**Background**

A distributor supplies toy-shop chains with radio-controlled toys and renews its range every year. It needs a toy quadcopter with a camera, for beginners of 14 and over who fly indoors and on calm days outside. Beginners crash, so the distributor posts spare parts to its customers and does not repair toys itself. The maker is a plastics moulder with its own assembly benches.

**Goals**

- Fly for 6 minutes on one charge.
- Weigh 140 g ready to fly, with cell and camera.
- Carry a further 20 g under the belly, and still climb when the cell is down to 3.5 V.
- Film forwards on to a microSD card that the user can pull out.
- Show the pilot at dusk which end is the nose.
- Keep the blades off a wall that the craft drifts against.
- Still fly after a fall of 1 m on to a hard floor, whichever way up it lands.
- Let the user change the cell without tools, and every exposed part with one small cross-head screwdriver.

**Constraints**

- 100,000 a year.
- No more than 420 mm square and 125 mm high, ready to fly.
- It uses the distributor's stock cell: a 3.7 V, 500 mAh, 25C lithium polymer pouch with protection strip, 42 x 25 x 7.5 mm, 14.5 g. The cell is charged outside the craft.
- It uses the distributor's 720p camera module: 36 mm long on a board 16 mm wide, 3.5 g, 0.5 W, with the card at its side.
- It answers to the distributor's 2.4 GHz transmitter.
- The maker's largest press takes parts up to 250 mm square.
- Assembly is by hand, with screwdrivers and light bench presses. There is no welding or gluing line.

# The design

## What 160 g in the air asks for

At the brief's limits the craft weighs 140 + 20 = 160 g, so each rotor lifts 40 g, or 0.39 N. The cell holds 0.5 Ah; six minutes allows a mean of 5 A, about 18.5 W for everything.

The other load cases are a 1 m fall (about 1.6 J), a drift into a wall, a landing on an obstacle under one arm, and a blocked rotor.

## Big slow blades, and so a gear

The ideal power to hover falls as the propeller grows. At 0.39 N, a 158 mm propeller needs 1.1 W and a 55 mm one 3.2 W.

| Choice | Taken | Alternative at the brief's limits | Why it loses |
|---|---|---|---|
| Lift | 158 mm propellers, geared | 55 mm propellers on the motor shafts | 2.9 times the power: about 2 minutes of flight |
| | | 158 mm propellers on the motor shafts | 5.4 mN m at 0.56 mN m/A is nearly 10 A; the motor is rated at 2 A |
| Guards | Four corner pieces, joined by four side rails | Moulded with the lower shell | 382 mm across, against a 250 mm press |
| Top | Upper shell and four motor covers | One piece | It must pass over four rotors at once while the lamp's lead is plugged in; one cracked hood scraps it all |
| Camera | Under the battery door | In the nose | At most 16 mm is left ahead of the door; the module is 36 mm long |

The rotors stand on a 190 mm square. Their blades sweep 159 mm, which leaves 31 mm between neighbours.

## Torque from an 8.5 mm motor

Each motor is a bought 8.5 x 20 mm coreless type, 17,000 rpm/V, which gives 60/(2π x 17,000) = 0.56 mN m/A. A 9-tooth pinion drives a 61-tooth gear of module 0.4, a ratio of 6.8. I take 87% efficiency and 0.15 A of idling current.

| | Rotor torque | Motor current |
|---|---|---|
| Hover, estimated, at 3,930 rpm | 5.6 mN m | 1.85 A |
| Rated | 0.56 x 1.85 x 6.8 x 0.87 = 6.1 mN m | 2.0 A |
| Limit set by the board | 8.7 mN m | 2.8 A |

At the limit the teeth carry 8.7/12.2 = 0.7 N. The controller reads a shunt for each motor, and stops all four when a rotor stays blocked for 0.3 s.

## One carrier holds the mesh

The teeth overlap by only 0.76 mm. If the motor sat in one thin shell and the rotor in another, their fit would set the mesh. One nylon carrier therefore holds both axes, 14 mm apart.

Two oil-filled bronze bushes, 19.2 mm over their outer faces, guide a 2 mm steel shaft. Their 0.04 mm of play moves a blade tip by about 0.17 mm up or down. The gear's hub and the propeller adapter limit end float to 0.4 mm.

The carrier also reaches down as a half ring around the gear, to 24.5 mm above the floor. When the craft tips, this foot touches at about 19 degrees forwards or 26 sideways, before the guards do. A post passes the blow up into the motor cover.

## Bumps, landings and a lamp on top

Each guard is a bow on three spokes, fixed by two pegs and one 8 mm screw. The bow clears the blades by 5.9 mm at the knuckle in its middle. There it spans 98.1 to 103.5 mm in height; the tips run between 100.5 and 104.

The ends of two neighbouring guards lie 177 mm apart, which would let in a table corner, a face or a hand. A side rail therefore joins them: a channel 5 mm wide and 3.6 mm high, screwed at each end under a lug of the bow, 11 mm outside the blades. With 1.3 GPa for polypropylene, a push of 5 N in its middle bends it by 18 mm and leaves 8 mm to the blades, less what the guards give. Bows that ran on alone would have long free ends, which bend into the blades. Rails, lugs and their screws weigh 7 g.

Two loop skids stand 115 mm apart and hold the camera 19.7 mm off the floor. The tail lamp is the highest point, at 110 mm, and meets the floor first when the craft lands upside down. It clears the blades by 7 mm. Orange front and green rear lights under the arms show direction from below.

## Cell, camera and door in one stack

The cell lies in a bay at the middle of the belly, with foam below and behind it. The door below carries the camera and swings 100 degrees on moulded pins. A hairpin latch holds it: a 1 mm catch on two legs 9 mm long and 1.5 mm thick strains the plastic by 3 x 1.5 x 1/(4 x 9²) = 1.4%, which polypropylene takes repeatedly.

## Materials and what the moulds ask

At 100,000 a year every shaped plastic piece is injection moulded. Most upright walls have 0.6 degrees of draft, and most openings run along the pull; the screw holes in propellers, adapters and skids need slides.

| Pieces | Material | Process | Reason and demand on shape |
|---|---|---|---|
| Shells, motor covers | PP | Moulded | Bends in a crash; 0.8 mm below, 0.7 above; bosses behind show faces cored to the skin |
| Guards, side rails, skids, propellers, door, camera case | PP | Moulded | Springy; the skid is parted along its loop |
| Lamp bowl and cap | PP, clarified | Moulded | Clear, and takes knocks |
| Carrier, pinion | PA6 | Moulded | Tough; holds a warm motor |
| Main gear, propeller adapter | Acetal | Moulded | Slides on bronze and runs against nylon |
| Rotor shaft | Stainless steel 304 | Headed from wire, knurled | One end reduced, to pass the bushes |
| Arm lenses | PS, tinted | Moulded | Clear, coloured window under each arm |
| Hinge plate | ABS | Moulded | Stiffer than PP; stops the open door |
| Flight board, light boards | FR4 | Etched, reflowed | Flat, on screws |

Motors, bushes, cell, camera module, switch, plugs and screws are bought. All 68 screws are 1.4 mm cross-heads: 48 of 5 mm, and 20 of 8 mm where hard knocks arrive.

## Current and wires

Four motors at 2.8 A and 0.35 A for the rest make 11.6 A; the cell gives 25 x 0.5 = 12.5 A. Its plug takes 9 A steadily and 15 A in bursts, on AWG 20 wire. Motor leads are AWG 26 and run through the hollow arms to 3 A plugs. The slide switch carries only the small loads and turns on a transistor for the motors. The battery plug is parted outside the belly, and its pigtail is threaded through two holes in the board, so a pull stops short of the solder.

## Assembly and spares

Bushes, pinion, gear and adapter are pressed on at the bench, so each drive arrives complete. The lenses go on the lower shell from below; their light strips, the switch, drives and flight board go in from above. The cell and its plug follow from below, then the door with the camera, the other plugs, the top with its lamp, and the motor covers. Guards, side rails, propellers and skids come last.

A propeller comes off with one screw. A new motor needs the top opened, because its plug is on the flight board.

## Check against the brief

| Target | Verdict |
|---|---|
| 420 mm square, 125 mm high | Met: 382 mm over the guards, 110 mm over the lamp |
| 140 g | Missed: 165 g (shells, door and covers 51, drives with rotors 47, guards, side rails and skids 27, cell 15, lamp, wires and screws 15, camera 6, board 4). Shells, covers and carriers must lose the 25 g. That is over two fifths of their weight, too much for walls of 0.7 and 0.8 mm to lose by thinning, so they need large openings; where has to be worked out, and may cost strength in a fall |
| 6 minutes | Missed: four motors at 1.85 A, switched on for about 70% of the time, and 0.35 A for the rest draw about 5.5 A; 0.5 Ah/5.5 A = 5.5 minutes to an empty cell, or 4.4 with a fifth left in it. At 140 g the motors draw 5.1 x (140/165)^1.5 = 4.0 A and the whole craft 4.4 A: 6.8 minutes to an empty cell, or 5.5 with a fifth left, to be timed in flight |
| Climb with 20 g at 3.5 V | To be tested: estimated lift 219 g against 185 g. A fixing for the 20 g, clear of door and camera, isn't in the model yet |
| Film forwards, card pulls out | Met for the view: the lens faces the nose. To be tested for the card: it stands 1.2 mm proud in its scallop, which must be deeper if fingers can't grip it |
| Nose and tail at dusk | To be tested: colour and tail lamp tell the ends apart, but the viewing distance isn't shown; if it is short, the lights need more current |
| Blades off a wall | To be tested: at an estimated 1 mm/N the bow absorbs 17 mJ, a drift of about 0.45 m/s |
| 1 m fall | To be tested, with the opened shells and the side rails |
| Cell without tools | Met by the latch; its force, about 4 N, is to be tested |
| One screwdriver | Met for guards, side rails, propellers, skids, shells, covers, door, arm lenses, lamp and camera; missed for the parts of a drive, which are pressed together and are changed as a whole |
| Parts within 250 mm square | Met: the lower shell is 227 mm square |
| No welding or gluing line | Met: screws, presses and self-adhesive foam; the leads of switch, lights and battery plug are soldered, so these parts must arrive wired |
| Stock cell and camera module | Met: a bay of 44 x 26.2 mm, 9 mm deep over the door's ribs, for the cell, which comes out to be charged; the module is clamped in its case |
| 2.4 GHz transmitter | To be tested: the board carries a 2.4 GHz radio with a 29 mm wire antenna |
| 100,000 a year | To be tested: moulding and assembly times are not worked out |

**Weak spots**

- The camera, lamp, guards and side rails weigh more than the 25 g of excess. With the payload, hover takes about 6.3 mN m, more than the rated 6.1: until the weight is lost, the motors are overloaded with it.
- A faster bump reaches the blades, and so does a finger put over or under a bow or a side rail. Both stay open: the bows must become stiffer or stand further out, and fingers need a closer guard or blades too soft to cut. How far a hand's push near the end of a guard drives bow and rail towards the blades is to be tested.
- The lamp overhangs its seat, so its screws see about twice a load on its rear rim. Their hold in a fall has to be worked out, and the seat lengthened if it falls short.
- Nylon loses part of its grip on the motor when damp and warm. The sleeve is drawn 0.18 mm tight for that; how much grip remains must be calculated before release.

The lighter shells, covers and carriers are not in the model that follows yet. They hold up its release, because the flight time hangs on the weight; so do the push test on guards and side rails and the missing protection for fingers, because blades cut. Will you stock whole drives as spares, and are 5.5 minutes enough if a fifth of the charge is to stay in the cell?

design.py (build123d, millimetres) builds the pieces and their assembly, and ends with product, the parts list, where each made piece names the folder of its shop programs. Its other words: bodies: what moves as one, the first standing still; joins: how the copies of a body hold; joints: a tree, each at 0 in the pose drawn; after: joints that move first; holds_by: the pair that keeps a setting, or hand, or load; lifted: off the floor for this move; stops: copies that meet at the end of a range; couples: gears, screws, belts and cables; cables: drawn only; order: each copy with the way it comes from, and how far; show: about six seconds of the product at work; limbs: a latch, tab or flap that bends as part of its piece; yearly: how many are made in a year; spec: the ratings, loads, sizes and flows of such a product; drives: what moves each axis; tools: tool points with their payload; balances: it walks, flies, swims or balances. Part 1 of 2:

FILE: design.py
"""Toy camera quadcopter: two moulded shells in an X, four geared rotors with guards, a camera under the belly, a lamp over the tail."""

import functools
import math

from build123d import *


# ---- Layout. Pod pieces are drawn about their rotor's axis, x outward along the arm, z from the floor.
ROTOR_SPACING = 190
ARM = ROTOR_SPACING / math.sqrt(2)
ARMS = {"front left": 225, "front right": 315, "rear right": 45, "rear left": 135}
BLADE_ANGLE = {"front left": 128, "front right": 67, "rear right": 121, "rear left": 40}
ANTICLOCKWISE = ("front left", "rear right")
WALL, SKIN, RIB_T, DRAFT = 0.8, 0.7, 0.6, 0.6  # the upper shell and the motor covers have the thinner skin

# ---- One tapping screw in two lengths; the long one holds what takes the hard knocks
SCREW_D, SCREW_L, LONG_SCREW_L, SCREW_HEAD_D, SCREW_HEAD_H = 1.4, 5, 8, 2.7, 1.16
PILOT_D, PILOT_L, CLEAR_D, BOSS_D, WELL_D = 1.1, 5, 1.6, 3.3, 3.1
SLIM_BOSS_D, TIP_ROOM = 2.8, 0.6  # bosses behind a face that shows, and the room beyond a long screw's tip
WELL_OUTSIDE = WELL_D + 2 * WALL
PEG_D, PEG_HOLE = 1.6, 1.8

# ---- Shells. The seam of a flank runs from the pod to the middle: (along the arm, across it).
SEAM_Z, UPPER_BAND, LOWER_BAND = 68.5, 2.2, 3.5
NECK = ((126, 13.4), (116, 10.9), (107, 10.2))
END_FLANK = NECK + ((93, 10.8), (77, 12.8), (63, 17), (48.5, 24.6), (35.4, 35.4))
SIDE_FLANK = NECK + ((93, 10.5), (77, 11.8), (60, 15.4), (45, 22.4), (32.7, 32.7))
FLANKS = ((225, END_FLANK), (315, SIDE_FLANK), (45, END_FLANK), (135, SIDE_FLANK))
# The flanks' slope at the waist, then what it gains between two places along the arm
UPPER_LEAN, LOWER_LEAN = (0.5, [(0.5, 68, 120)]), (0.26, [(0.16, 35, 65), (0.24, 86, 116)])
CROWN_Z, CROWN_R, CREASE_R = 88.5, 470, 1.5
DOME_Z, DOME_R_ACROSS, DOME_R_ALONG, DOME_FOOT_Z = 101, 43.3, 63.4, 85.5
SPINE_W, SPINE_Y, SPINE_Z = 16, (5, 48), 98
COVER_SEAM, NECK_END = 102.5, 124
BELLY_Z, BELLY_RISE, NECK_BELLY_Z, BELLY_EDGE_R = 44, (56, 110), 58, 2.5
BELLY_SLOPE = math.degrees(math.atan2(NECK_BELLY_Z - BELLY_Z, BELLY_RISE[1] - BELLY_RISE[0]))
VENTS, VENT_W, VENT_SKEW = 5, 1.3, 12
UPPER_VENT_FIRST, UPPER_VENT_PITCH, UPPER_VENT_Z, UPPER_VENT_FALL, UPPER_VENT_H = 67, 5.8, 77.4, 1.0, 4.8
LOWER_VENT_FIRST, LOWER_VENT_PITCH, LOWER_VENT_Z, LOWER_VENT_RISE, LOWER_VENT_H = 69, 4, 54.5, 0.9, 4.5
SHELL_SCREWS = ((38, 80), (98, 72))  # along each arm, and the height where well and boss meet
RIB_STATIONS, TAB_H = (42, 60, 94.5), 1.4  # along each flank

# ---- Pod and motor cover
POD_R, POD_MOUTH_R, POD_BOTTOM_Z = 18.7, 15.5, 54.5
DECK_R, DECK_Z, SHOULDER_R, COLLAR_D, COLLAR_Z = 16.4, 79.2, 6.5, 12.6, 82.6
RIDGE = ((-31, 3.2, 76.2), (-25.5, 5.4, 79.8), (-20, 7.1, 82.5), (-14.5, 7.7, 83.3), (-9, 7.4, 83), (-3.5, 6.4, 82.2), (2, 4.9, 81))  # x, half width, top
HOOD_X, HOOD_D, HOOD_Z, HOOD_HOLE_Y, HOOD_HOLE_D = -14, 13.2, 85.5, 4.6, 1.8
TIP_SCREW_X, TIP_LUG_Z = 17.3, 59
NECK_SCREWS, NECK_PILOT_Z = [(-24, y) for y in (-4.8, 4.8)], 78.4
POD_RIBS, POD_RIB_R = (45, 90, 135, 225, 270, 315), 15.7  # they locate the cover, and the middle two key the carrier

# ---- Drive
MODULE, PINION_TEETH, GEAR_TEETH, SHIFT = 0.4, 9, 61, 0.4
PINION_BACKLASH, GEAR_BACKLASH = 0.02, 0.08
RATIO = GEAR_TEETH / PINION_TEETH
MOTOR_X = -MODULE * (PINION_TEETH + GEAR_TEETH) / 2
MOTOR_D, MOTOR_L, MOTOR_SHAFT_D, MOTOR_SHAFT_L, MOTOR_Z = 8.5, 20, 1, 5.2, 62.5  # 8520 coreless motor
PRESS, CRUSH = 0.05, 0.1  # interference on knurls, and on ribs and flats that crush
MOTOR_CRUSH = 0.18  # the nylon sleeve still grips when it is damp and the motor is hot
PINION_Z, PINION_H = MOTOR_Z - MOTOR_SHAFT_L, 4
GEAR_Z, GEAR_FACE, GEAR_HUB_D, GEAR_HOLES, GEAR_HOLE_D, GEAR_HOLE_R = 57.8, 2.4, 4, 6, 5, 6.6
FRAME_Z, FRAME_T, END_FLOAT = 63.4, 1.2, 0.2
SHAFT_D, SHAFT_L, SHAFT_CHAMFER, KNURL_L = 2, 30.5, 0.3, 4
SHAFT_END_D, SHAFT_END_L = 1.8, 5  # the gear's end is reduced, so that its knurl passes through the bushes
BUSH_D, BUSH_BORE, BUSH_L = 4, 2.04, 2  # oil-filled sintered bush to ISO 2795
TOWER_D, TOWER_BORE, SLEEVE_D, SLEEVE_Z = 5.6, 2.6, 10.4, 76
EAR_R, EAR_W, EAR_SCREW_R, EAR_ANGLES, KEY_SLOT, TAIL_W = 16.9, 3.6, 15.4, (108, 252), 0.9, 4
ADAPTER_Z, ADAPTER_COLLAR_D, ADAPTER_D, ADAPTER_FLAT, ADAPTER_TOP = COLLAR_Z + END_FLOAT, 5.6, 3.8, 1.5, 95
FOOT_Z, FOOT_R, FOOT_T, FOOT_RING_H, FOOT_WINDOW_W = 24.5, 14.55, 1.7, 4.5, 15

# ---- Propeller: the leading edge lies at +y on the blade that points to +x
PROP_R, PROP_Z, PROP_CONING, TIP_CORNER_R = 79, 100, 4, 3
LEAD_ROOT, LEAD_TIP, TRAIL_TIP, SHOULDER, NOTCH_X = 7.6, 6.6, -8.8, (15, -14.6), 5
ROOT_DROP, TIP_DROP, BLADE_EDGE_T, BLADE_TIP_T, BLADE_HUB_T = 7.6, 2.8, 0.7, 0.75, 2.2
HUB_D, HUB_Z, HUB_HOLE_D, CROSS_SCREW_Z, CROSS_SCREW_SEAT = 6.4, 84.6, 2.4, 91, 3.5
SOCKET_PLAY = 0.1  # on each side of the adapter's spigot
GATE_RELIEF_W, GATE_RELIEF_H = 2.4, 0.6  # in the adapter's collar, under the gate mark on the hub's end

# ---- Guard
BOW_X, BOW_R, BOW_Z, BOW_HALF_ANGLE, HOOK_R, HOOK_ANGLE = -33, 120.6, 100.8, 34, 4.5, 85
BOW_MIDDLE, BOW_END = (1.35, 2.7), (1.0, 1.1)  # half width, half height
SPOKE_Z, SPOKE_START, SPOKE_KNEE, SPOKE_BEND_R, SPOKE_ANGLE = 81.7, 44, (107, 78.8), 19, 26
SPOKE_ROOT, SPOKE_END, SPOKE_TAPER_FROM = (1.5, 2.1), (1.1, 1.1), 0.7  # deep as far as the knee: the bow gives 1 mm a newton
KNUCKLE_R, KNUCKLE_INSET = 1.6, 0.6
YOKE_R, YOKE_W, YOKE_HALF_ANGLE, GUARD_SCREW_X, GUARD_SCREW_Z = 13.3, 4.6, 62, 13, 82
LAND_Z, YOKE_T, SIDE_SPOKE_ANGLE = 79.5, 4.5, 60
GUARD_PEG_D, GUARD_PEG_L, GUARD_PEG_PLAY, GUARD_BOSS_Z = 2.8, 6, 0.1, 72.5  # a peg under each side spoke

# ---- Side rail: it closes the gap between two guards, screwed from below to a lug in the hook of each
RAIL_LUG_R, RAIL_LUG_ANGLE, RAIL_LUG_D, RAIL_LUG_TOP, RAIL_SEAT_Z = BOW_R - 2, 34.8, 4.4, 103.4, 99.4  # the first two about the bow's centre
RAIL_W, RAIL_TOP_Z, RAIL_EYE_D, RAIL_EYE_T, RAIL_NECK = 5, 101.6, 5.4, 1.4, 5.6

# ---- Skid: it leans outward and bows outward. Its path runs in y and z, from the belly down to the floor and back up.
SKID_X, SKID_LEAN, SKID_BOW_R, SKID_W, SKID_T = 58, 0.41, 150, 5.8, 3.3
SKID_TOP_Y, SKID_CORNER_Y, SKID_CORNER_R = 35, 55, 12
SKID_PAD_T, SKID_SCREW_Y = 2.2, 28

# ---- Lights
LAMP_Y, LAMP_D, LAMP_H, LAMP_BOWL_H, LAMP_EDGE_R, LAMP_BOARD_D = 48.5, 38, 12, 7.8, 3, 21
FLUTES, FLUTE_PITCH, FLUTE_H = 15, 1.9, 0.2
LAMP_SCREW_Y, LAMP_PEG_Y, LAMP_BOLTS = -6.5, -12.5, [(x, -12) for x in (-4.2, 4.2)]  # from the lamp's middle
LAMP_SLOT_AT, LAMP_SLOT = (-4.4, -5.9), (3.2, 5.2)  # passes the lamp's plug
LAMP_WIRES = [(LAMP_SLOT_AT[0], LAMP_SLOT_AT[1] + y) for y in (1.5, -1.5)]
LAMP_FLOOR, LAMP_SKIRT, CAP_SCREW_Y, CAP_SCREW_Z = 1.2, 2, 13.5, 5.6  # the cap is screwed on from below
LENS_AT, LENS_L, LENS_W, LENS_H, LENS_PEG_X = 77, 30, 8.4, 4.5, 12.2
STRIP_L, STRIP_W, LIGHT_BOARD_T, LED_WINDOW_X, STRIP_PADS = 29, 6.6, 0.8, 6.5, [(-8.8, y) for y in (1.8, -1.8)]

# ---- Battery bay, door and switch
CELL, CELL_PAD = (25, 42, 7.5), (20, 6, 3)  # 752540 pouch with its protection strip, and its two foam pads
BAY_W, BAY_L, BAY_Y, BAY_MOUTH_Z, BAY_Z, SWELL_ROOM = 26.2, 44, 2.4, 46.5, 54.5, 1.5
CELL_FRONT = BAY_Y - BAY_L / 2
CELL_LEAD_X, SUPPLY_WIRE_D = -9, 1.8  # AWG 20 in silicone
DOOR_W, DOOR_FRONT, DOOR_GAP, OPENING_FRONT, DOOR_CABLE_Y = 26, -29.3, 0.25, -34.4, 27.3
HINGE_Y, HINGE_Z, HINGE_D, HINGE_L = 31, 45.5, 2.8, 31
DOOR_OPENS, HINGE_PLAY, OPENING_BACK = 100, 0.3, HINGE_Y + 2.6
HINGE_SCREWS, HINGE_PLATE_T, HINGE_PLATE_L = [(x, 32) for x in (-18.6, 18.6)], 2.2, 13
LATCH_W, LATCH_T, LATCH_GAP, LATCH_Z, LATCH_CATCH, LATCH_PLAY, LATCH_BENDS = 12, 1.5, 1.2, 55, 1, 0.25, 10
RAIL_X, RAIL_H, DIMPLE = 11, 7, 1.5
SWITCH_X, SWITCH_Z, SWITCH_SCREWS = 26, 49.8, (-7.5, 7.5)
SWITCH_BODY, SWITCH_PLATE, SWITCH_KNOB, SWITCH_KNOB_L, SWITCH_TRAVEL = (5.7, 10.6, 5.2), (5.7, 19.6, 0.4), 3, 8, 3  # SS12F15G8 slide switch

# ---- Flight board
BOARD_SIDE, BOARD_T, BOARD_Y, BOARD_Z, BOARD_HOLE_D = 42, 0.8, -7, 58.5, 1.8
BOARD_HOLES = [(x, y) for x in (-18, 18) for y in (-18, 18)]
CORNERS = {"front left": (-1, -1), "front right": (1, -1), "rear right": (1, 1), "rear left": (-1, 1)}
MOTOR_SOCKET, LIGHT_SOCKET = (17, 11.4), (17, 4.4)  # in each corner
CAMERA_SOCKET, LAMP_SOCKET, SWITCH_SOCKET, ANTENNA_PAD = (0, 18), (-9, 18), (9, 18), (-8.5, -19)
PIGTAIL_PADS, PIGTAIL_PITCH = (1.6, -16.8), 4.6
RELIEF_HOLES, RELIEF_D = [(12.8, y) for y in (-15, -18.2)], 2.2  # the pigtail is threaded through these, so that a pull stops short of its solder
ANTENNA_D, ANTENNA_L = 0.8, 29
# JST EH, Molex PicoBlade and BT2.0 sockets: pitch, width beyond the pins, depth, height, and the plug's grip above it
EH, PICO, BT2 = (2.5, 5, 3.8, 6, 2), (1.25, 3, 3.2, 4.2, 1.5), (2, 4.2, 3.2, 7, 4)

# ---- Camera
CAMERA_Z, CAMERA_Y, CAMERA_R, BEZEL_R, CAMERA_EYE_D = 31, (-19, 21.5), 11.3, 9.5, 7.6
CAMERA_SCREWS, CAMERA_BOARD = (-4.5, 13), (16, 29, 1)
CARD_SLOT, SCALLOP_R, SCALLOP_DEPTH = (11.6, 1.6), 16, 2  # for a microSD card, which stands proud in a scallop


# ---------------------------------------------------------------- Shapes that many pieces share
def tan(degrees):
    return math.tan(math.radians(degrees))


def polar(r, degrees, z=0):
    return Vector(r * math.cos(math.radians(degrees)), r * math.sin(math.radians(degrees)), z)


def ease(value, start, end):
    t = min(max((value - start) / (end - start), 0), 1)
    return t * t * (3 - 2 * t)


def post(x, y, d, free, root, draft=DRAFT):
    """An upright boss or core pin: d across at its free end, thicker toward its root."""
    h, at = abs(root - free), Plane((x, y, free), z_dir=(0, 0, root - free))
    return Solid.make_cone(d / 2, d / 2 + h * tan(draft), h, at) if draft else Solid.make_cylinder(d / 2, h, at)


def slab(x, y, w, l, free, root, r=0, draft=DRAFT):
    """An upright rib or pocket: w by l at its free end, larger toward its root."""
    rims = []
    for z, more in ((free, 0), (root, abs(root - free) * tan(draft))):
        rim = Face.make_rect(w + 2 * more, l + 2 * more, Plane((x, y, z)))
        rims.append((rim.fillet_2d(r + more, rim.vertices()) if r else rim).outer_wire())
    return Solid.make_loft(rims, True)


def on_arms(shapes):
    return [Rot(0, 0, angle) * s for angle in ARMS.values() for s in shapes]


def on_pods(shapes):
    return on_arms([Pos(ARM, 0, 0) * s for s in shapes])


def oval(centre, heading, half_w, half_h):
    """A rod's section, half_w to each side and half_h up and down."""
    side = Vector(0, 0, 1).cross(heading).normalized()
    up = heading.cross(side).normalized()
    turns = [k * math.pi / 6 for k in range(12)]
    return Wire([Edge.make_spline([centre + up * (half_h * math.cos(t)) + side * (half_w * math.sin(t)) for t in turns], periodic=True, parameters=list(range(13)))])


# ---------------------------------------------------------------- The body's skin
@functools.cache
def seam_line(flank):
    """A flank at the seam, from the arm on +x to the arm on +y."""
    return Edge.make_spline([*flank, *((v, u) for u, v in flank[-2::-1])])


def flank_at(flank, t):
    """A point of the seam, and the way inward from it."""
    way = seam_line(flank).tangent_at(t)
    return seam_line(flank).position_at(t), Vector(-way.Y, way.X)


def flank_inset(point, z, wall=0):
    """How far the flank lies inside the seam at height z: an upright band, then a slope that flattens toward the neck."""
    band, (lean, gains) = (UPPER_BAND, UPPER_LEAN) if z > SEAM_Z else (LOWER_BAND, LOWER_LEAN)
    lean += sum(gain * ease(max(point.X, point.Y), start, end) for gain, start, end in gains)
    rise = abs(z - SEAM_Z)
    return min(rise, band) * tan(2) + max(rise - band, 0) * lean + wall * (math.hypot(1, lean) if rise > band - 0.01 else 1)


def beside_flanks(levels, wall):
    """The four spaces between the arms."""
    spaces = []
    for angle, flank in FLANKS:
        stations, rims = [flank_at(flank, k / 24) for k in range(25)], []
        for z in levels:
            line = [p + inward * flank_inset(p, z, wall) + Vector(0, 0, z) for p, inward in stations]
            rims.append(Wire([Edge.make_spline(line, parameters=list(range(25))), *Wire.make_polygon([line[-1], (170, 170, z), line[0]], close=False).edges()]))
        spaces.append(Rot(0, 0, angle) * Solid.make_loft(rims, True))
    return spaces


@functools.cache
def flank_places(along):
    """Where all eight flanks are that far along their arm: the seam point, a frame there with x inward, and the side of the arm."""
    places = []
    for angle, flank in FLANKS:
        low, high = 0, 0.5
        for _ in range(16):
            t = (low + high) / 2
            low, high = (t, high) if flank_at(flank, t)[0].X > along else (low, t)
        for side, (point, inward) in ((1, flank_at(flank, t)), (-1, flank_at(flank, 1 - t))):
            places.append((point, Rot(0, 0, angle) * Plane(point, x_dir=inward).location, side))
    return places


def crown_z(r):
    return CROWN_Z - CROWN_R + math.sqrt(CROWN_R**2 - r**2)


def vents(first, pitch, z_first, step, high):
    """A row of slots in each flank; they run from z toward the crown (high > 0) or the belly."""
    slots = []
    for k in range(VENTS):
        z = z_first + k * step
        for point, place, side in flank_places(first + k * pitch):
            end = Pos(flank_inset(point, z + high), 0, 0) * Rot(0, 0, side * VENT_SKEW)
            slots.append(place * end * slab(-3, 0, 6, VENT_W, z, z + 1.6 * high, r=0.6))
    return slots


def upper_vents():
    return vents(UPPER_VENT_FIRST, UPPER_VENT_PITCH, UPPER_VENT_Z, -UPPER_VENT_FALL, UPPER_VENT_H)


def lower_vents():
    return vents(LOWER_VENT_FIRST, LOWER_VENT_PITCH, LOWER_VENT_Z, LOWER_VENT_RISE, -LOWER_VENT_H)


def upper_skin(wall):
    """The upper shell's outside, or with a wall the room in it."""
    base, reach = SEAM_Z - bool(wall), COVER_SEAM + 2 * bool(wall)
    with BuildPart() as dome:
        with BuildSketch(Plane.YZ.offset(0).shift_origin((0, 0, DOME_Z - DOME_R_ACROSS))):
            with Locations((0, DOME_R_ACROSS - DOME_R_ALONG)):
                Circle(DOME_R_ALONG - wall)
            Rectangle(100, 100, align=(Align.CENTER, Align.MIN), mode=Mode.INTERSECT)
        axis = Axis((0, 0, DOME_Z - DOME_R_ACROSS), (0, 1, 0))
        revolve(axis=axis)
        add(dome.part.rotate(axis, 180), mode=Mode.REPLACE)
        split(bisect_by=Plane.XY.offset(DOME_FOOT_Z - wall))
    spine = slab(0, sum(SPINE_Y) / 2, SPINE_W - 2 * wall, SPINE_Y[1] - SPINE_Y[0] - 2 * wall, SPINE_Z - wall, SEAM_Z + 3, r=3 - wall, draft=2)
    spine = spine.fillet(1.4 - wall, spine.edges().group_by(Axis.Z)[-1])
    with BuildPart() as skin:
        with Locations((0, 0, base)):
            Box(2 * reach, 2 * reach, 30, rotation=(0, 0, 45), align=(Align.CENTER, Align.CENTER, Align.MIN))
        with Locations((0, 0, CROWN_Z - CROWN_R)):
            Sphere(CROWN_R - wall, rotation=(90, 0, 0), mode=Mode.INTERSECT)
        add(beside_flanks((SEAM_Z - 2, SEAM_Z + UPPER_BAND, CROWN_Z + 2), wall), mode=Mode.SUBTRACT)
        crown = skin.faces().filter_by(GeomType.SPHERE)[0]
        fillet([e for e in crown.edges() if e.length > 30], CREASE_R - wall)
        add([dome.part, spine])
    return skin.part


def lower_skin(wall):
    """The lower shell's outside, or with a wall the room in it."""
    top, bottom, lift = SEAM_Z + bool(wall), POD_BOTTOM_Z - bool(wall), wall * tan(BELLY_SLOPE / 2)
    with BuildPart() as pod:
        with BuildSketch(Plane.XZ):
            with BuildLine():
                shoulder, waist = (POD_R - 0.1 - wall, SEAM_Z - 2.5), (POD_MOUTH_R + 0.1 - wall, POD_BOTTOM_Z + 1.5 + wall / 2)
                Polyline(waist, (POD_MOUTH_R - wall, bottom), (0, bottom), (0, top), (POD_R - wall, top), shoulder)
                RadiusArc(shoulder, waist, 16 - wall)
            make_face()
        revolve(axis=Axis.Z)
        add(post(MOTOR_X, 0, 9 - 2 * wall, bottom, POD_BOTTOM_Z + 6, draft=8))  # room for the pinion
    with BuildPart() as body:
        with BuildSketch(Plane.XZ):
            with BuildLine():
                half = [(BELLY_RISE[0] - lift, BELLY_Z + wall), (BELLY_RISE[1] - lift, NECK_BELLY_Z + wall), (NECK_END, NECK_BELLY_Z + wall)]
                FilletPolyline(*[(-u, z) for u, z in half[::-1]], *half, radius=25)
                Polyline(half[-1], (NECK_END, top), (-NECK_END, top), (-NECK_END, NECK_BELLY_Z + wall))
            make_face()
        pair = extrude(amount=NECK_END + 1, both=True)
        add(Rot(0, 0, 90) * pair, mode=Mode.INTERSECT)
        add(Rot(0, 0, 45) * body.part, mode=Mode.REPLACE)
        add(beside_flanks((BELLY_Z - 2, SEAM_Z - LOWER_BAND, SEAM_Z + 2), wall), mode=Mode.SUBTRACT)
        fillet([e for e in body.edges() if e.geom_type != GeomType.LINE and max(v.Z for v in e.vertices()) < NECK_BELLY_Z + 1.5], BELLY_EDGE_R - wall)
        add(on_pods([pod.part]))
    return body.part


# ---------------------------------------------------------------- Shells
# On the sloping belly of the arm on +x, z inward
LENS_SEAT = Pos(LENS_AT, 0, BELLY_Z + (LENS_AT - BELLY_RISE[0]) * tan(BELLY_SLOPE)) * Rot(0, -BELLY_SLOPE, 0)


def skid_x(y, z):
    return SKID_X - SKID_LEAN * z - SKID_BOW_R + math.sqrt(SKID_BOW_R**2 - y**2)


def skid_points(y):
    """A point of each skid's two pads; the first two are the right skid's."""
    return [(side * skid_x(y, BELLY_Z), end * y) for side in (1, -1) for end in (-1, 1)]


def lamp_slot(low, high):
    return slab(*LAMP_SLOT_AT, *LAMP_SLOT, low, high, r=0.5, draft=0)


def lamp_screw_tips():
    floor = SPINE_Z + LAMP_FLOOR
    return [(0, LAMP_Y + LAMP_SCREW_Y, floor + LIGHT_BOARD_T - SCREW_L), *((x, LAMP_Y + y, floor - LONG_SCREW_L) for x, y in LAMP_BOLTS)]


def upper_openings():
    """Vents, and the holes for the lamp's peg, plug and screws."""
    under = SPINE_Z - SKIN - 0.5
    peg = post(0, LAMP_Y + LAMP_PEG_Y, PEG_HOLE, under, SPINE_Z + 1, 0)
    pilots = [post(x, y, PILOT_D, tip - TIP_ROOM, SPINE_Z + 1, 0) for x, y, tip in lamp_screw_tips()]
    return [*upper_vents(), peg, Pos(0, LAMP_Y) * lamp_slot(under, SPINE_Z + 1), *pilots]


def upper_room():
    with BuildPart() as room:
        add(upper_skin(SKIN))
        add(on_arms([post(u, 0, SLIM_BOSS_D, z, CROWN_Z) for u, z in SHELL_SCREWS]), mode=Mode.SUBTRACT)
        add([post(x, y, BOSS_D, tip - TIP_ROOM - WALL, SPINE_Z) for x, y, tip in lamp_screw_tips()], mode=Mode.SUBTRACT)
        add(on_arms([post(u, 0, PILOT_D - 0.1, crown_z(u + PILOT_D / 2) - SKIN, z) for u, z in SHELL_SCREWS]))  # cored to the skin, against sink
    return room.part


def make_upper_shell():
    with BuildPart() as shell:
        add(upper_skin(0))
        add(upper_room(), mode=Mode.SUBTRACT)
        add(upper_openings(), mode=Mode.SUBTRACT)
    return shell.part


SHELL_WELLS = [(u, 0, z) for u, z in SHELL_SCREWS] + [(ARM + TIP_SCREW_X, 0, SEAM_Z)]
NECK_WELLS = [(ARM + x, y, SEAM_Z) for x, y in NECK_SCREWS]
EAR_SCREWS = [tuple(polar(EAR_SCREW_R, angle))[:2] for angle in EAR_ANGLES]


def wells(spots=SHELL_WELLS + NECK_WELLS):
    """The lower shell's screw wells: x, y, and the top of their floor."""
    return [tuple(polar(u, a, z) + polar(v, a + 90)) for a in ARMS.values() for u, v, z in spots]


def lower_openings():
    """All that goes right through the lower shell but the mouths of the pods"""
    below = BELLY_Z - 1
    door = slab(0, (OPENING_FRONT + OPENING_BACK) / 2, DOOR_W + 2 * DOOR_GAP, OPENING_BACK - OPENING_FRONT, BAY_MOUTH_Z, below)
    bay = [slab(0, BAY_Y + y, CELL[0] - 6, 12, BAY_Z + WALL + 0.5, BAY_MOUTH_Z - 1) for y in (-9.5, 9.5)]
    lead = slab(CELL_LEAD_X + 0.5, CELL_FRONT - 0.5, 7, 4, BAY_Z - 1.5, BAY_MOUTH_Z - 1)
    cradle = slab(0, HINGE_Y, HINGE_L + 0.6, HINGE_D + HINGE_PLAY, BELLY_Z + HINGE_D + HINGE_PLAY, below, draft=0)
    knob = slab(SWITCH_X, 0, SWITCH_KNOB + 1, SWITCH_KNOB + SWITCH_TRAVEL + 1, BELLY_Z + WALL + 0.2, below, r=0.3, draft=0)
    pegs = [post(x, y, PEG_HOLE, BELLY_Z + WALL + 0.2, below, 0) for x, y in skid_points(SKID_TOP_Y)]
    screws = [post(x, y, CLEAR_D, z, z - 1.5, 0) for x, y, z in wells()]
    seat = lambda x: (LENS_SEAT * Pos(x, 0, WALL / 2)).position
    lights = [slab(seat(x).X, 0, 7.4, 5.4, seat(x).Z + 2, seat(x).Z - 2, r=1) for x in (-LED_WINDOW_X, LED_WINDOW_X)]
    lights += [post(seat(x).X, 0, d + 0.5, seat(x).Z + 1.2, seat(x).Z - 1.2, 0) for x, d in ((0, SCREW_D), (LENS_PEG_X, PEG_D))]
    return [door, *bay, lead, cradle, knob, *pegs, *screws, *on_arms(lights), *lower_vents()]


def tab():
    """It stands on a rib, x inward from the seam, and its lead-in draws the wall above into place."""
    near, far, top = SKIN + 0.15, 2.4, SEAM_Z + TAB_H
    side = [(near, SEAM_Z), (near + 0.03, top - 0.6), (near + 0.5, top), (far - 0.05, top), (far, SEAM_Z)]
    return Solid.extrude(Face(Wire.make_polygon([(x, -RIB_T / 2, z) for x, z in side])), (0, RIB_T, 0))


def make_lower_shell():
    floor, below = BELLY_Z + WALL / 2, BELLY_Z - 1
    ribs = [place for u in RIB_STATIONS for point, place, side in flank_places(u)]
    board = [(x, BOARD_Y + y) for x, y in BOARD_HOLES]
    pod_ribs = on_pods([Rot(0, 0, angle) * Pos(POD_R, 0) * Rot(0, 0, 180) for angle in POD_RIBS])
    ear_boss = post(EAR_SCREW_R, 0, BOSS_D - 0.2, FRAME_Z, POD_BOTTOM_Z - 2) + slab(EAR_SCREW_R + 2, 0, 4, 2.4, FRAME_Z, POD_BOTTOM_Z - 2)
    belly_screws = [(x, y, BELLY_Z + LONG_SCREW_L + TIP_ROOM - t) for spots, t in ((HINGE_SCREWS, HINGE_PLATE_T), (skid_points(SKID_SCREW_Y), SKID_PAD_T)) for x, y in spots]
    with BuildPart() as inside:
        add([post(x, y, WELL_OUTSIDE, z, floor) for x, y, z in wells()])
        add([place * slab(1.1, 0, 2.8, RIB_T, SEAM_Z, floor) for place in ribs])
        add([place * slab(0, 0, 2 * (POD_R - POD_RIB_R), RIB_T, SEAM_Z, POD_BOTTOM_Z + 1) for place in pod_ribs])
        add(on_pods([Rot(0, 0, angle) * ear_boss for angle in EAR_ANGLES]))
        add(slab(0, BAY_Y, BAY_W + 2 * WALL, BAY_L + 2 * WALL, BAY_Z + WALL, floor))
        add([post(x, y, BOSS_D, BOARD_Z, floor) for x, y in board])
        add([post(x, y, BOSS_D, z + WALL, floor) for x, y, z in belly_screws])
        add([slab(side * 15.4, HINGE_Y, 5, HINGE_D + HINGE_PLAY + 2 * WALL, HINGE_Z + HINGE_D / 2 + 1, floor) for side in (-1, 1)])
        add([post(SWITCH_X, y, BOSS_D, SWITCH_Z, floor) for y in SWITCH_SCREWS])
    lugs = on_pods([post(TIP_SCREW_X, 0, WELL_OUTSIDE + 0.3, TIP_LUG_Z, SEAM_Z)])
    with BuildPart() as room:
        add(lower_skin(WALL))
        add(inside.part, mode=Mode.SUBTRACT)
    with BuildPart() as shell:
        add(lower_skin(0))
        add(room.part, mode=Mode.SUBTRACT)
        add(lugs + [post(x, y, WELL_OUTSIDE, z, SEAM_Z) for x, y, z in wells() if z > SEAM_Z])
        # Tabs and sockets above the seam locate the upper shell and the motor covers
        add([place * tab() for place in ribs + pod_ribs])
        add(on_arms([post(u, 0, WELL_OUTSIDE, z + 1.2, z, 0) - post(u, 0, SLIM_BOSS_D + 0.2, z, z + 1.2, 8) for u, z in SHELL_SCREWS]))
        add([post(x, y, WELL_D, z - WALL, below) for x, y, z in wells()], mode=Mode.SUBTRACT)
        add(slab(0, BAY_Y, BAY_W, BAY_L, BAY_Z, BAY_MOUTH_Z - 1), mode=Mode.SUBTRACT)
        add([post(SWITCH_X, y, PILOT_D, SWITCH_Z - PILOT_L - 0.1, SWITCH_Z + 1, 0) for y in SWITCH_SCREWS], mode=Mode.SUBTRACT)
        add([post(x, y, PILOT_D, BOARD_Z - PILOT_L, BOARD_Z + 1, 0) for x, y in board], mode=Mode.SUBTRACT)
        add(on_pods([post(x, y, PILOT_D, FRAME_Z - PILOT_L + 0.4, FRAME_Z + 1, 0) for x, y in EAR_SCREWS]), mode=Mode.SUBTRACT)
        add([post(x, y, PILOT_D, z, below, 0) for x, y, z in belly_screws], mode=Mode.SUBTRACT)
        add(lower_openings(), mode=Mode.SUBTRACT)
    return shell.part


# ---------------------------------------------------------------- Motor cover
def yoke_plan(wall=0):
    """The outline of the guard's yoke, and of the land on the cover that it lies on."""
    with BuildSketch() as plan:
        SlotArc(Edge.make_circle(YOKE_R, start_angle=-YOKE_HALF_ANGLE, end_angle=YOKE_HALF_ANGLE), YOKE_W - 2 * wall)
    return plan.sketch


def guard_pegs(play=0):
    """The guard's two pegs, or with play their sockets."""
    return [Rot(0, 0, side * SIDE_SPOKE_ANGLE) * post(YOKE_R, 0, GUARD_PEG_D + play, LAND_Z - GUARD_PEG_L - 3 * play, LAND_Z + 0.5) for side in (-1, 1)]


def cover_skin(wall):
    """The motor cover's outside, or with a wall the room in it."""
    base, start = SEAM_Z - bool(wall), COVER_SEAM + 0.1 - ARM - bool(wall)
    sections = []
    for k in range(5):
        x = start + k * (-11 - start) / 4
        point = flank_places(ARM + x)[0][0]
        top = crown_z(ARM + x) - wall
        half = [(point.Y - flank_inset(point, z, wall), z) for z in (base, SEAM_Z + UPPER_BAND, top)]
        section = Face(Wire.make_polygon([(x, y, z) for y, z in half] + [(x, -y, z) for y, z in half[::-1]]))
        sections.append(section.fillet_2d(CREASE_R - wall, section.vertices().group_by(Axis.Z)[-1]).outer_wire())
    ridge, foot = [], SEAM_Z + 3
    for x, half, z in RIDGE:
        half, z = half - wall, z - 1.15 * wall
        flare = half + (z - foot) * tan(8)
        section = Face(Wire.make_polygon([(x, flare, foot), (x, half, z), (x, -half, z), (x, -flare, foot)]))
        ridge.append(section.fillet_2d(1.2 - wall, section.vertices().group_by(Axis.Z)[-1]).outer_wire())
    hood = post(HOOD_X, 0, HOOD_D - 2 * wall, HOOD_Z - wall, DECK_Z + 0.5, draft=3)
    with BuildPart() as skin:
        with BuildSketch(Plane.XZ):
            Polygon((0, base), (POD_R - wall, base), (POD_R - 0.1 - wall, SEAM_Z + 1.7), (DECK_R - 0.8 * wall, DECK_Z - wall), (0, DECK_Z - wall), align=None)
            fillet(vertices().group_by(Axis.Y)[-1].sort_by(Axis.X)[-1], SHOULDER_R - wall)
        revolve(axis=Axis.Z)
        add([Solid.make_loft(sections), Solid.make_loft(ridge)])
        extrude(Pos(0, 0, LAND_Z - wall) * yoke_plan(wall), 2.8, dir=(0, 0, -1))
        add([post(0, 0, COLLAR_D - 2 * wall, COLLAR_Z - wall, DECK_Z - 2, draft=4), hood.fillet(1.2 - wall, hood.edges().group_by(Axis.Z)[-1])])
    return skin.part


def cover_openings():
    tower = post(0, 0, TOWER_D + 0.2, COLLAR_Z - SKIN - 0.5, COLLAR_Z + 1, 0)
    air = [post(MOTOR_X, side * HOOD_HOLE_Y, HOOD_HOLE_D, HOOD_Z - SKIN - 0.8, HOOD_Z + 1, 0) for side in (-1, 1)]
    return [tower, *air]


def make_motor_cover():
    tail, ceiling = SEAM_Z + FRAME_T, COLLAR_Z - SKIN
    # A boss for the guard's screw and a socket for each of its pegs, each tied to the wall by a rib; the first bears on the carrier
    tie = slab(POD_R - 2, 0, 5, RIB_T, GUARD_BOSS_Z, LAND_Z)
    socket = post(YOKE_R, 0, GUARD_PEG_D + GUARD_PEG_PLAY + 2 * SKIN, GUARD_BOSS_Z, LAND_Z) + tie
    with BuildPart() as room:
        add(cover_skin(SKIN))
        add(post(0, 0, TOWER_D, ceiling + 0.4, ceiling - 0.1, 45))  # lead-in for the tower
        add([post(x, y, SLIM_BOSS_D, tail, HOOD_Z) for x, y in NECK_SCREWS], mode=Mode.SUBTRACT)
        add(post(TIP_SCREW_X - 0.2, 0, BOSS_D, SEAM_Z, HOOD_Z), mode=Mode.SUBTRACT)
        add(post(GUARD_SCREW_X, 0, BOSS_D, GUARD_BOSS_Z, LAND_Z) + tie, mode=Mode.SUBTRACT)
        add([Rot(0, 0, side * SIDE_SPOKE_ANGLE) * socket for side in (-1, 1)], mode=Mode.SUBTRACT)
        add(post(MOTOR_X + 2, 0, 2, MOTOR_Z + MOTOR_L + 0.3, HOOD_Z, draft=3), mode=Mode.SUBTRACT)  # keeps the motor down
    with BuildPart() as cover:
        add([cover_skin(0), post(TIP_SCREW_X, 0, BOSS_D - 0.2, SEAM_Z + 5.4, SEAM_Z, draft=1)])
        add(room.part, mode=Mode.SUBTRACT)
        add([post(x, y, PILOT_D - 0.1, NECK_PILOT_Z, tail - 0.5) for x, y in NECK_SCREWS], mode=Mode.SUBTRACT)
        add(post(TIP_SCREW_X, 0, PILOT_D, SEAM_Z + 4.7, SEAM_Z - 1, 0), mode=Mode.SUBTRACT)
        add([post(GUARD_SCREW_X, 0, PILOT_D - 0.05, GUARD_SCREW_Z - LONG_SCREW_L - TIP_ROOM, LAND_Z + 1), *guard_pegs(GUARD_PEG_PLAY)], mode=Mode.SUBTRACT)
        add(cover_openings(), mode=Mode.SUBTRACT)
    return cover.part


# ---------------------------------------------------------------- Drive
def foot_windows():
    """The two open-topped windows between the foot's three posts."""
    with BuildPart() as window:
        with BuildSketch(Plane.YZ.offset(8)):
            low, high, half = FOOT_Z + FOOT_RING_H, FRAME_Z + 2, FOOT_WINDOW_W / 2
            Polygon((-half, low), (half, low), (half + (high - low) * tan(DRAFT), high), (-half - (high - low) * tan(DRAFT), high), align=None)
            fillet(vertices().group_by(Axis.Y)[0], 4.5)
        extrude(amount=8)
        add(post(0, 0, 2 * (FOOT_R - FOOT_T - 0.1), FRAME_Z + 3, FOOT_Z), mode=Mode.SUBTRACT)
    return [Rot(0, 0, angle) * window.part for angle in (-45, 45)]


def ribbed_seat(x, d, room, floor, mouth, angles, crush=CRUSH, shift=0):
    """The core for a seat: drafted, and clear of what it holds by room, with straight crush ribs that grip it."""
    lead_in = math.copysign(0.3, mouth - floor)
    ribs = [Pos(x, 0) * Rot(0, 0, angle) * slab(d / 2, 0, 2, 0.7, mouth - lead_in, floor - lead_in) for angle in angles]
    return post(x, 0, d + room, floor, mouth).cut(*ribs) + post(x + shift, 0, d - crush, floor, mouth, 0)


def tail_root():
    return slab(MOTOR_X - SLEEVE_D / 2, 0, 1, TAIL_W - 0.3, MOTOR_Z - 0.9, SEAM_Z)


def make_carrier():
    top = FRAME_Z + FRAME_T
    with BuildPart() as foot:
        add(post(0, 0, 2 * (FOOT_R - (top - FOOT_Z) * tan(DRAFT)), FOOT_Z, top))
        add(post(0, 0, 2 * (FOOT_R - FOOT_T), top, FOOT_Z), mode=Mode.SUBTRACT)
        with BuildSketch(Plane.XZ):
            Polygon((-2, FOOT_Z), (FOOT_R + 1, FOOT_Z - 1), (FOOT_R + 1, top + 1), (-2.5, top + 1), align=None)
            fillet(vertices().group_by(Axis.Y)[1], 4)
        extrude(amount=FOOT_R + 1, both=True, mode=Mode.INTERSECT)
        add(foot_windows(), mode=Mode.SUBTRACT)
    with BuildPart() as carrier:  # above the foot
        with BuildSketch(Plane.XY.offset(FRAME_Z)):
            Rectangle(2.4, 2 * EAR_R)
            Rectangle(FOOT_R - 0.5, 2.4, align=(Align.MIN, Align.CENTER))
            # Each ear is screwed down on its boss, and its fork straddles a rib of the pod
            for x, y in EAR_SCREWS:
                SlotCenterPoint(((x - 0.6) / 2, y), (x, y), EAR_W)
            with GridLocations(0, 2 * EAR_R - 2.4, 1, 2):
                Rectangle(KEY_SLOT + 2, 2.4)
        extrude(amount=FRAME_T)
        with BuildSketch(Plane.XY.offset(SEAM_Z)):  # the tail, which the neck's screws clamp between shell and cover
            with Locations((NECK_SCREWS[0][0], 0)):
                SlotCenterToCenter(2 * NECK_SCREWS[1][1], EAR_W, rotation=90)
                Rectangle(MOTOR_X - NECK_SCREWS[0][0], TAIL_W, align=(Align.MIN, Align.CENTER))
        extrude(amount=FRAME_T)
        add([foot.part, tail_root()])
        add(post(GUARD_SCREW_X, 0, 2.1, GUARD_BOSS_Z, top))  # takes a landing from the foot into the cover
        add([post(0, 0, TOWER_D - 0.1, COLLAR_Z, FRAME_Z), post(MOTOR_X, 0, SLEEVE_D, SLEEVE_Z, MOTOR_Z - 0.9)])
        add(slab(-6, 0, 8, 0.8, SLEEVE_Z - 1, FRAME_Z))
        gusset = slab(7, 0, 12, 0.8, top + 8, top) & Solid.make_cone(FOOT_R - 1, TOWER_D / 2 - 0.5, 8, Plane.XY.offset(top))
        add([Rot(0, 0, angle) * gusset for angle in (-90, 0, 90)])
        add(post(0, 0, TOWER_BORE, FRAME_Z + BUSH_L, COLLAR_Z), mode=Mode.SUBTRACT)
        # Each bush is captive between its shoulder and the gear's hub or the adapter, and the motor between its shoulder and the cover
        add([ribbed_seat(0, BUSH_D, 0.15, floor, mouth, range(30, 360, 60)) for floor, mouth in ((FRAME_Z + BUSH_L, FRAME_Z), (COLLAR_Z - BUSH_L, COLLAR_Z))], mode=Mode.SUBTRACT)
        # The rib at the web sets the mesh, and the two on the sleeve's springy side press the motor against it
        add(ribbed_seat(MOTOR_X, MOTOR_D, 0.3, MOTOR_Z, SLEEVE_Z, (0, 125, 235), MOTOR_CRUSH, shift=MOTOR_CRUSH / 2), mode=Mode.SUBTRACT)
        add(post(MOTOR_X, 0, 5.8, MOTOR_Z, MOTOR_Z - 1, 0), mode=Mode.SUBTRACT)
        add(slab(MOTOR_X, 0, 3, 2 * SLEEVE_D, top + 4, SLEEVE_Z + 1), mode=Mode.SUBTRACT)  # air for the motor
        add([post(x, y, CLEAR_D, z + FRAME_T, z, 0) for spots, z in ((EAR_SCREWS, FRAME_Z), (NECK_SCREWS, SEAM_Z)) for x, y in spots], mode=Mode.SUBTRACT)
        forks = [slab(0, side * (POD_RIB_R + 1.85), KEY_SLOT, 4, z, FRAME_Z, draft=lead_in) for side in (-1, 1) for z, lead_in in ((top, 0), (FRAME_Z + 0.3, 45))]
        add(forks, mode=Mode.SUBTRACT)
    return carrier.part


def toothed(teeth, shift, backlash):
    """A spur gear's outline, 20 degree involute, a tooth on +x."""
    pitch, pressure = MODULE * teeth / 2, math.radians(20)
    base, tip, root = pitch * math.cos(pressure), pitch + MODULE * (0.95 + shift), pitch - MODULE * (1.25 - shift)
    involute = lambda r: math.tan(math.acos(min(base / r, 1))) - math.acos(min(base / r, 1))
    half = lambda r: math.degrees((MODULE * (math.pi / 2 + 2 * shift * math.tan(pressure)) - backlash) / (2 * pitch) + involute(pitch) - involute(r))
    radii, edges = (root, (root + tip) / 2, tip), []
    for k in range(teeth):
        at = 360 * k / teeth
        up, down = [polar(r, at - half(r)) for r in radii], [polar(r, at + half(r)) for r in radii[::-1]]
        edges += [Edge.make_three_point_arc(*up), Edge.make_line(up[-1], down[0]), Edge.make_three_point_arc(*down), Edge.make_line(down[-1], polar(root, at + 360 / teeth - half(root)))]
    return Face(Wire(edges))


def make_main_gear():
    with BuildPart() as gear:
        extrude(Pos(0, 0, GEAR_Z) * toothed(GEAR_TEETH, -SHIFT, GEAR_BACKLASH), GEAR_FACE, dir=(0, 0, 1))
        add(post(0, 0, MODULE * GEAR_TEETH - 3.4, GEAR_Z + WALL, GEAR_Z + GEAR_FACE, 3), mode=Mode.SUBTRACT)
        add(post(0, 0, GEAR_HUB_D, FRAME_Z - END_FLOAT, GEAR_Z))
        with Locations((0, 0, GEAR_Z)):
            with PolarLocations(GEAR_HOLE_R, GEAR_HOLES):
                Hole(GEAR_HOLE_D / 2)
            Hole((SHAFT_END_D - PRESS) / 2)
        chamfer(gear.edges().group_by(Axis.Z)[-1].sort_by(SortBy.LENGTH)[0], 0.4)
    return gear.part


def make_pinion():
    with BuildPart() as pinion:
        extrude(toothed(PINION_TEETH, SHIFT, PINION_BACKLASH), PINION_H, dir=(0, 0, 1))
        # Four flats grip the plain shaft; the corners take what they displace, which spares the hub
        with BuildSketch():
            RectangleRounded(MOTOR_SHAFT_D - CRUSH, MOTOR_SHAFT_D - CRUSH, 0.15)
        extrude(amount=PINION_H, mode=Mode.SUBTRACT)
        add(post(0, 0, MOTOR_SHAFT_D - 0.2, PINION_H - 0.35, PINION_H, 45), mode=Mode.SUBTRACT)  # lead-in
    return pinion.part


def shaft_profile():
    r, end, c = SHAFT_D / 2, SHAFT_END_D / 2, SHAFT_CHAMFER
    return [(0, 0), (end - c, 0), (end, c), (end, SHAFT_END_L), (r, SHAFT_END_L + c), (r, SHAFT_L - c), (r - c, SHAFT_L), (0, SHAFT_L)]


def make_rotor_shaft():  # knurled at both ends
    with BuildPart() as shaft:
        with BuildSketch(Plane.XZ):
            Polygon(*shaft_profile(), align=None)
        revolve(axis=Axis.Z)
    return shaft.part


def spigot(play):
    """The adapter's spigot with its flat, or with play the propeller's socket."""
    top = ADAPTER_TOP + 3 * play
    return post(0, 0, ADAPTER_D + 2 * play, top, HUB_Z) & slab(0, -1, 10, 2 * (ADAPTER_FLAT + 1 + play), top, HUB_Z)


def cross_pin(d, start, end):
    return Solid.make_cylinder(d / 2, end - start, Plane((0, start, CROSS_SCREW_Z), z_dir=(0, 1, 0)))


def make_adapter():
    with BuildPart() as adapter:
        add(spigot(0))
        add(post(0, 0, ADAPTER_D - 0.8, ADAPTER_TOP, HUB_Z, 30), mode=Mode.INTERSECT)  # lead-in
        add(post(0, 0, ADAPTER_COLLAR_D, HUB_Z, ADAPTER_Z, 0))
        # The flat keys the propeller's gate mark over this relief, so that the hub seats on the collar
        flat = ADAPTER_FLAT + (ADAPTER_TOP - HUB_Z + GATE_RELIEF_H) * tan(DRAFT)
        add(slab(0, flat + 1, GATE_RELIEF_W, 2, HUB_Z - GATE_RELIEF_H, HUB_Z), mode=Mode.SUBTRACT)
        add(post(0, 0, SHAFT_D - PRESS, GEAR_Z + SHAFT_L, ADAPTER_Z, 0), mode=Mode.SUBTRACT)
        chamfer(adapter.edges().group_by(Axis.Z)[0].sort_by(SortBy.LENGTH)[0], 0.3)
        add(cross_pin(PILOT_D, -3, 3), mode=Mode.SUBTRACT)
    return adapter.part


# ---------------------------------------------------------------- Propeller
def blade(x, y):
    """Height of the blade's upper face, and its thickness, at a point of the plan."""
    r, y = abs(x), y if x >= 0 else -y
    out, twist = max(r - SHOULDER[0], 0) / (PROP_R - SHOULDER[0]), ease(r, 0, SHOULDER[0] + 1)
    lead, trail = LEAD_ROOT + (LEAD_TIP - LEAD_ROOT) * out, SHOULDER[1] + (TRAIL_TIP - SHOULDER[1]) * out
    aft = (lead - y) / (lead - trail)
    z = PROP_Z + PROP_CONING * (r / PROP_R) ** 1.5 - twist * (ROOT_DROP + (TIP_DROP - ROOT_DROP) * out) * aft * (0.45 + 0.55 * aft)
    thickest = BLADE_TIP_T + 0.4 * (1 - out) + (BLADE_HUB_T - BLADE_TIP_T - 0.4) * (1 - twist)
    return z, BLADE_EDGE_T + (thickest - BLADE_EDGE_T) * math.exp(-((y / 5.5) ** 2))


def blade_line(x, depth):
    """A line across the blade; depth 0 is its upper face, 1 its lower."""
    spots = [(y, *blade(x, y)) for y in range(-15, 16, 3)]
    return Edge.make_spline([(x, y, z - depth * t) for y, z, t in spots], parameters=list(range(len(spots))))


BLADE_STATIONS = range(-81, 82, 6)


def cross_hole():
    return cross_pin(CLEAR_D, 1, 6) + cross_pin(SCREW_HEAD_D + 0.3, CROSS_SCREW_SEAT, 6)


def make_propeller_ccw():
    sections = []
    for x in BLADE_STATIONS:
        upper, lower = blade_line(x, 0), blade_line(x, 1)
        sections.append(Wire([upper, Edge.make_line(upper @ 1, lower @ 1), lower, Edge.make_line(lower @ 0, upper @ 0)]))
    half = [(NOTCH_X, -LEAD_ROOT), SHOULDER, (PROP_R + 0.5, TRAIL_TIP), (PROP_R - 0.5, LEAD_TIP)]
    with BuildPart() as propeller:
        add(Solid.make_loft(sections))
        with BuildSketch():
            Polygon(*half, *((-x, -y) for x, y in half), align=None)
            fillet(vertices(), TIP_CORNER_R)
        extrude(amount=2 * PROP_Z, mode=Mode.INTERSECT)
        add(post(0, 0, HUB_D, HUB_Z, PROP_Z - 1.2))
        add(slab(0, CROSS_SCREW_SEAT - 0.75, BOSS_D, 1.6, CROSS_SCREW_Z - 2, PROP_Z - 1.2, r=0.4))  # seat of the cross screw
        add([spigot(SOCKET_PLAY), post(0, 0, HUB_HOLE_D, ADAPTER_TOP, PROP_Z + 1, 1)], mode=Mode.SUBTRACT)
        add(cross_hole(), mode=Mode.SUBTRACT)
    return propeller.part


def make_propeller_cw():
    with BuildPart() as propeller:
        add(mirror(make_propeller_ccw(), Plane.YZ, mode=Mode.PRIVATE))
    return propeller.part


# ---------------------------------------------------------------- Guard
def spoke_z(reach):
    """Height of the spokes at a distance from the bow's centre: falling a little, a bend, then straight up to the bow."""
    knee, low = SPOKE_KNEE
    fall, rise = math.atan2(low - SPOKE_Z, knee - SPOKE_START), math.atan2(BOW_Z - low, BOW_R - knee)
    leg = SPOKE_BEND_R * math.tan((rise - fall) / 2)
    if not -leg * math.cos(fall) < reach - knee < leg * math.cos(rise):
        return low + (reach - knee) * math.tan(rise if reach > knee else fall)
    centre = Vector(knee, low) - polar(leg, math.degrees(fall)) + polar(SPOKE_BEND_R, math.degrees(fall) + 90)
    return centre.Y - math.sqrt(SPOKE_BEND_R**2 - (reach - centre.X) ** 2)


def spoke(root, angle):
    centre = Vector(BOW_X, 0)
    end = centre + polar(BOW_R, angle)
    plan = [root + (end - root) * (k / 60) for k in range(61)]
    path = Edge.make_spline([p + Vector(0, 0, spoke_z((p - centre).length)) for p in plan])
    size = lambda t: [a + (b - a) * ease(t, SPOKE_TAPER_FROM, 1) for a, b in zip(SPOKE_ROOT, SPOKE_END)]
    return Solid.make_loft([oval(path @ (k / 20), path % (k / 20), *size(k / 20)) for k in range(21)])


def make_guard():
    centre, sections = Vector(BOW_X, 0, BOW_Z), []
    for k in range(-8, 9):
        angle = BOW_HALF_ANGLE * k / 8
        sections.append(oval(centre + polar(BOW_R, angle), polar(1, angle + 90), *(a + (b - a) * (k / 8) ** 2 for a, b in zip(BOW_MIDDLE, BOW_END))))
    hooks = [Solid.revolve(Face(section), HOOK_ANGLE, Axis(centre + polar(BOW_R - HOOK_R, side * BOW_HALF_ANGLE), (0, 0, side))) for side, section in ((-1, sections[0]), (1, sections[-1]))]
    with BuildPart() as guard:
        extrude(Pos(0, 0, LAND_Z) * yoke_plan(), YOKE_T, dir=(0, 0, 1))
        fillet(guard.edges().group_by(Axis.Z)[-1], 0.6)
        add([spoke(polar(YOKE_R, side * SIDE_SPOKE_ANGLE), side * SPOKE_ANGLE) for side in (-1, 0, 1)])
        add([Solid.make_loft(sections), *hooks])
        with Locations(*(centre + polar(BOW_R - KNUCKLE_INSET, side * SPOKE_ANGLE) for side in (-1, 0, 1))):
            Sphere(KNUCKLE_R)
        add(guard_pegs())
        chamfer(guard.edges().group_by(Axis.Z)[0], 0.4)
        add(post(GUARD_SCREW_X, 0, WELL_D - 0.1, GUARD_SCREW_Z, BOW_Z) + post(GUARD_SCREW_X, 0, CLEAR_D, LAND_Z - 1, BOW_Z - 1, 0), mode=Mode.SUBTRACT)
        lugs = [centre + polar(RAIL_LUG_R, side * RAIL_LUG_ANGLE) for side in (-1, 1)]
        add([post(p.X, p.Y, RAIL_LUG_D, z, BOW_Z) for p in lugs for z in (RAIL_SEAT_Z, RAIL_LUG_TOP)])
        add([post(p.X, p.Y, PILOT_D, RAIL_SEAT_Z - 1, RAIL_LUG_TOP + 1, 0) for p in lugs], mode=Mode.SUBTRACT)
    return guard.part


# ---------------------------------------------------------------- Side rail, drawn as the one at the tail
def rail_ends():
    """The places of its two screws."""
    end = polar(ARM + BOW_X, 45) + polar(RAIL_LUG_R, 45 + RAIL_LUG_ANGLE)
    return [(side * end.X, end.Y) for side in (-1, 1)]


def make_side_rail():
    low, (x, y) = RAIL_SEAT_Z - RAIL_EYE_T, rail_ends()[1]
    length = 2 * (x - RAIL_NECK)
    with BuildPart() as rail:  # a channel, open at the top, with a flat eye at each end
        add(slab(0, y, length, RAIL_W, RAIL_TOP_Z, low))
        add(slab(0, y, length - 2 * WALL, RAIL_W - 2 * WALL, low + WALL, RAIL_TOP_Z + 1), mode=Mode.SUBTRACT)
        add([slab(side * (x - 4), y, 8, RAIL_W, RAIL_SEAT_Z, low) for side in (-1, 1)])
        add([post(side * x, y, RAIL_EYE_D, RAIL_SEAT_Z, low) for side in (-1, 1)])
        add([post(side * x, y, CLEAR_D, RAIL_SEAT_Z + 1, low - 1, 0) for side in (-1, 1)], mode=Mode.SUBTRACT)
    return rail.part

# ---------------------------------------------------------------- Skid, drawn as the right one
def skid_path():
    """The loop's middle line, seen from the side."""
    low, top = SKID_T / 2, BELLY_Z - SKID_PAD_T / 2
    with BuildLine() as line:
        FilletPolyline((0, -SKID_TOP_Y, top), (0, -SKID_CORNER_Y, low), (0, SKID_CORNER_Y, low), (0, SKID_TOP_Y, top), radius=SKID_CORNER_R)
    return line.wire()


def make_skid():
    path, sections = skid_path(), []
    for k in range(41):
        p, way = path @ (k / 40), path % (k / 40)
        centre, out = Vector(skid_x(p.Y, p.Z), p.Y, p.Z), Vector(1, 0, 0).cross(way)
        turns = [(j + 0.5) * math.pi / 6 for j in range(12)]
        sections.append(Wire([Edge.make_spline([centre + Vector(SKID_W / 2 * math.cos(t), 0, 0) + out * (SKID_T / 2 * math.sin(t)) for t in turns], periodic=True, parameters=list(range(13)))]))
    pegs, screws = skid_points(SKID_TOP_Y)[:2], skid_points(SKID_SCREW_Y)[:2]
    with BuildPart() as pad:  # drafted to both sides
        with BuildSketch(Plane.YZ):
            drop, side = SKID_W * tan(1), SKID_W
            Polygon((0, 0), (-side, -drop), (-side, drop - SKID_PAD_T), (0, -SKID_PAD_T), (side, drop - SKID_PAD_T), (side, -drop), align=None)
        extrude(amount=10, both=True)
        with BuildSketch():
            SlotCenterToCenter(math.dist(pegs[0], screws[0]), SKID_W + 0.8)
        extrude(amount=2 * SKID_PAD_T, both=True, mode=Mode.INTERSECT)
    with BuildPart() as skid:
        add(Solid.make_loft(sections))
        add([Plane((Vector(*peg, BELLY_Z) + Vector(*screw, BELLY_Z)) / 2, x_dir=Vector(screw) - Vector(peg)).location * pad.part for peg, screw in zip(pegs, screws)])
        add([post(x, y, PEG_D, BELLY_Z + 1.2, BELLY_Z - 0.2, 0) for x, y in pegs])
        add([post(x, y, CLEAR_D, BELLY_Z + 1, BELLY_Z - SKID_PAD_T - 1, 0) for x, y in screws], mode=Mode.SUBTRACT)
    return skid.part


# ---------------------------------------------------------------- Lights
def make_lamp_bowl():
    with BuildPart() as bowl:
        add(post(0, 0, LAMP_D - 2 * LAMP_BOWL_H * tan(1), 0, LAMP_BOWL_H, 1))
        fillet(bowl.edges().group_by(Axis.Z)[0], LAMP_EDGE_R)
        with BuildPart(mode=Mode.SUBTRACT) as room:
            add(post(0, 0, LAMP_D - 2 * WALL - 0.2 - 2 * (LAMP_BOWL_H - LAMP_FLOOR) * tan(DRAFT), LAMP_FLOOR, LAMP_BOWL_H))
            fillet(room.edges().group_by(Axis.Z)[0], LAMP_EDGE_R - WALL)
        add(post(0, CAP_SCREW_Y, WELL_OUTSIDE, CAP_SCREW_Z, LAMP_FLOOR))
        add(post(0, CAP_SCREW_Y, WELL_D, CAP_SCREW_Z - WALL, 0), mode=Mode.SUBTRACT)
        add(post(0, LAMP_PEG_Y, PEG_D, -1.2, 0, 1))
        add(lamp_slot(0, LAMP_FLOOR), mode=Mode.SUBTRACT)
        with Locations(*LAMP_BOLTS, (0, LAMP_SCREW_Y), (0, CAP_SCREW_Y)):
            Hole(PEG_HOLE / 2)
    return bowl.part
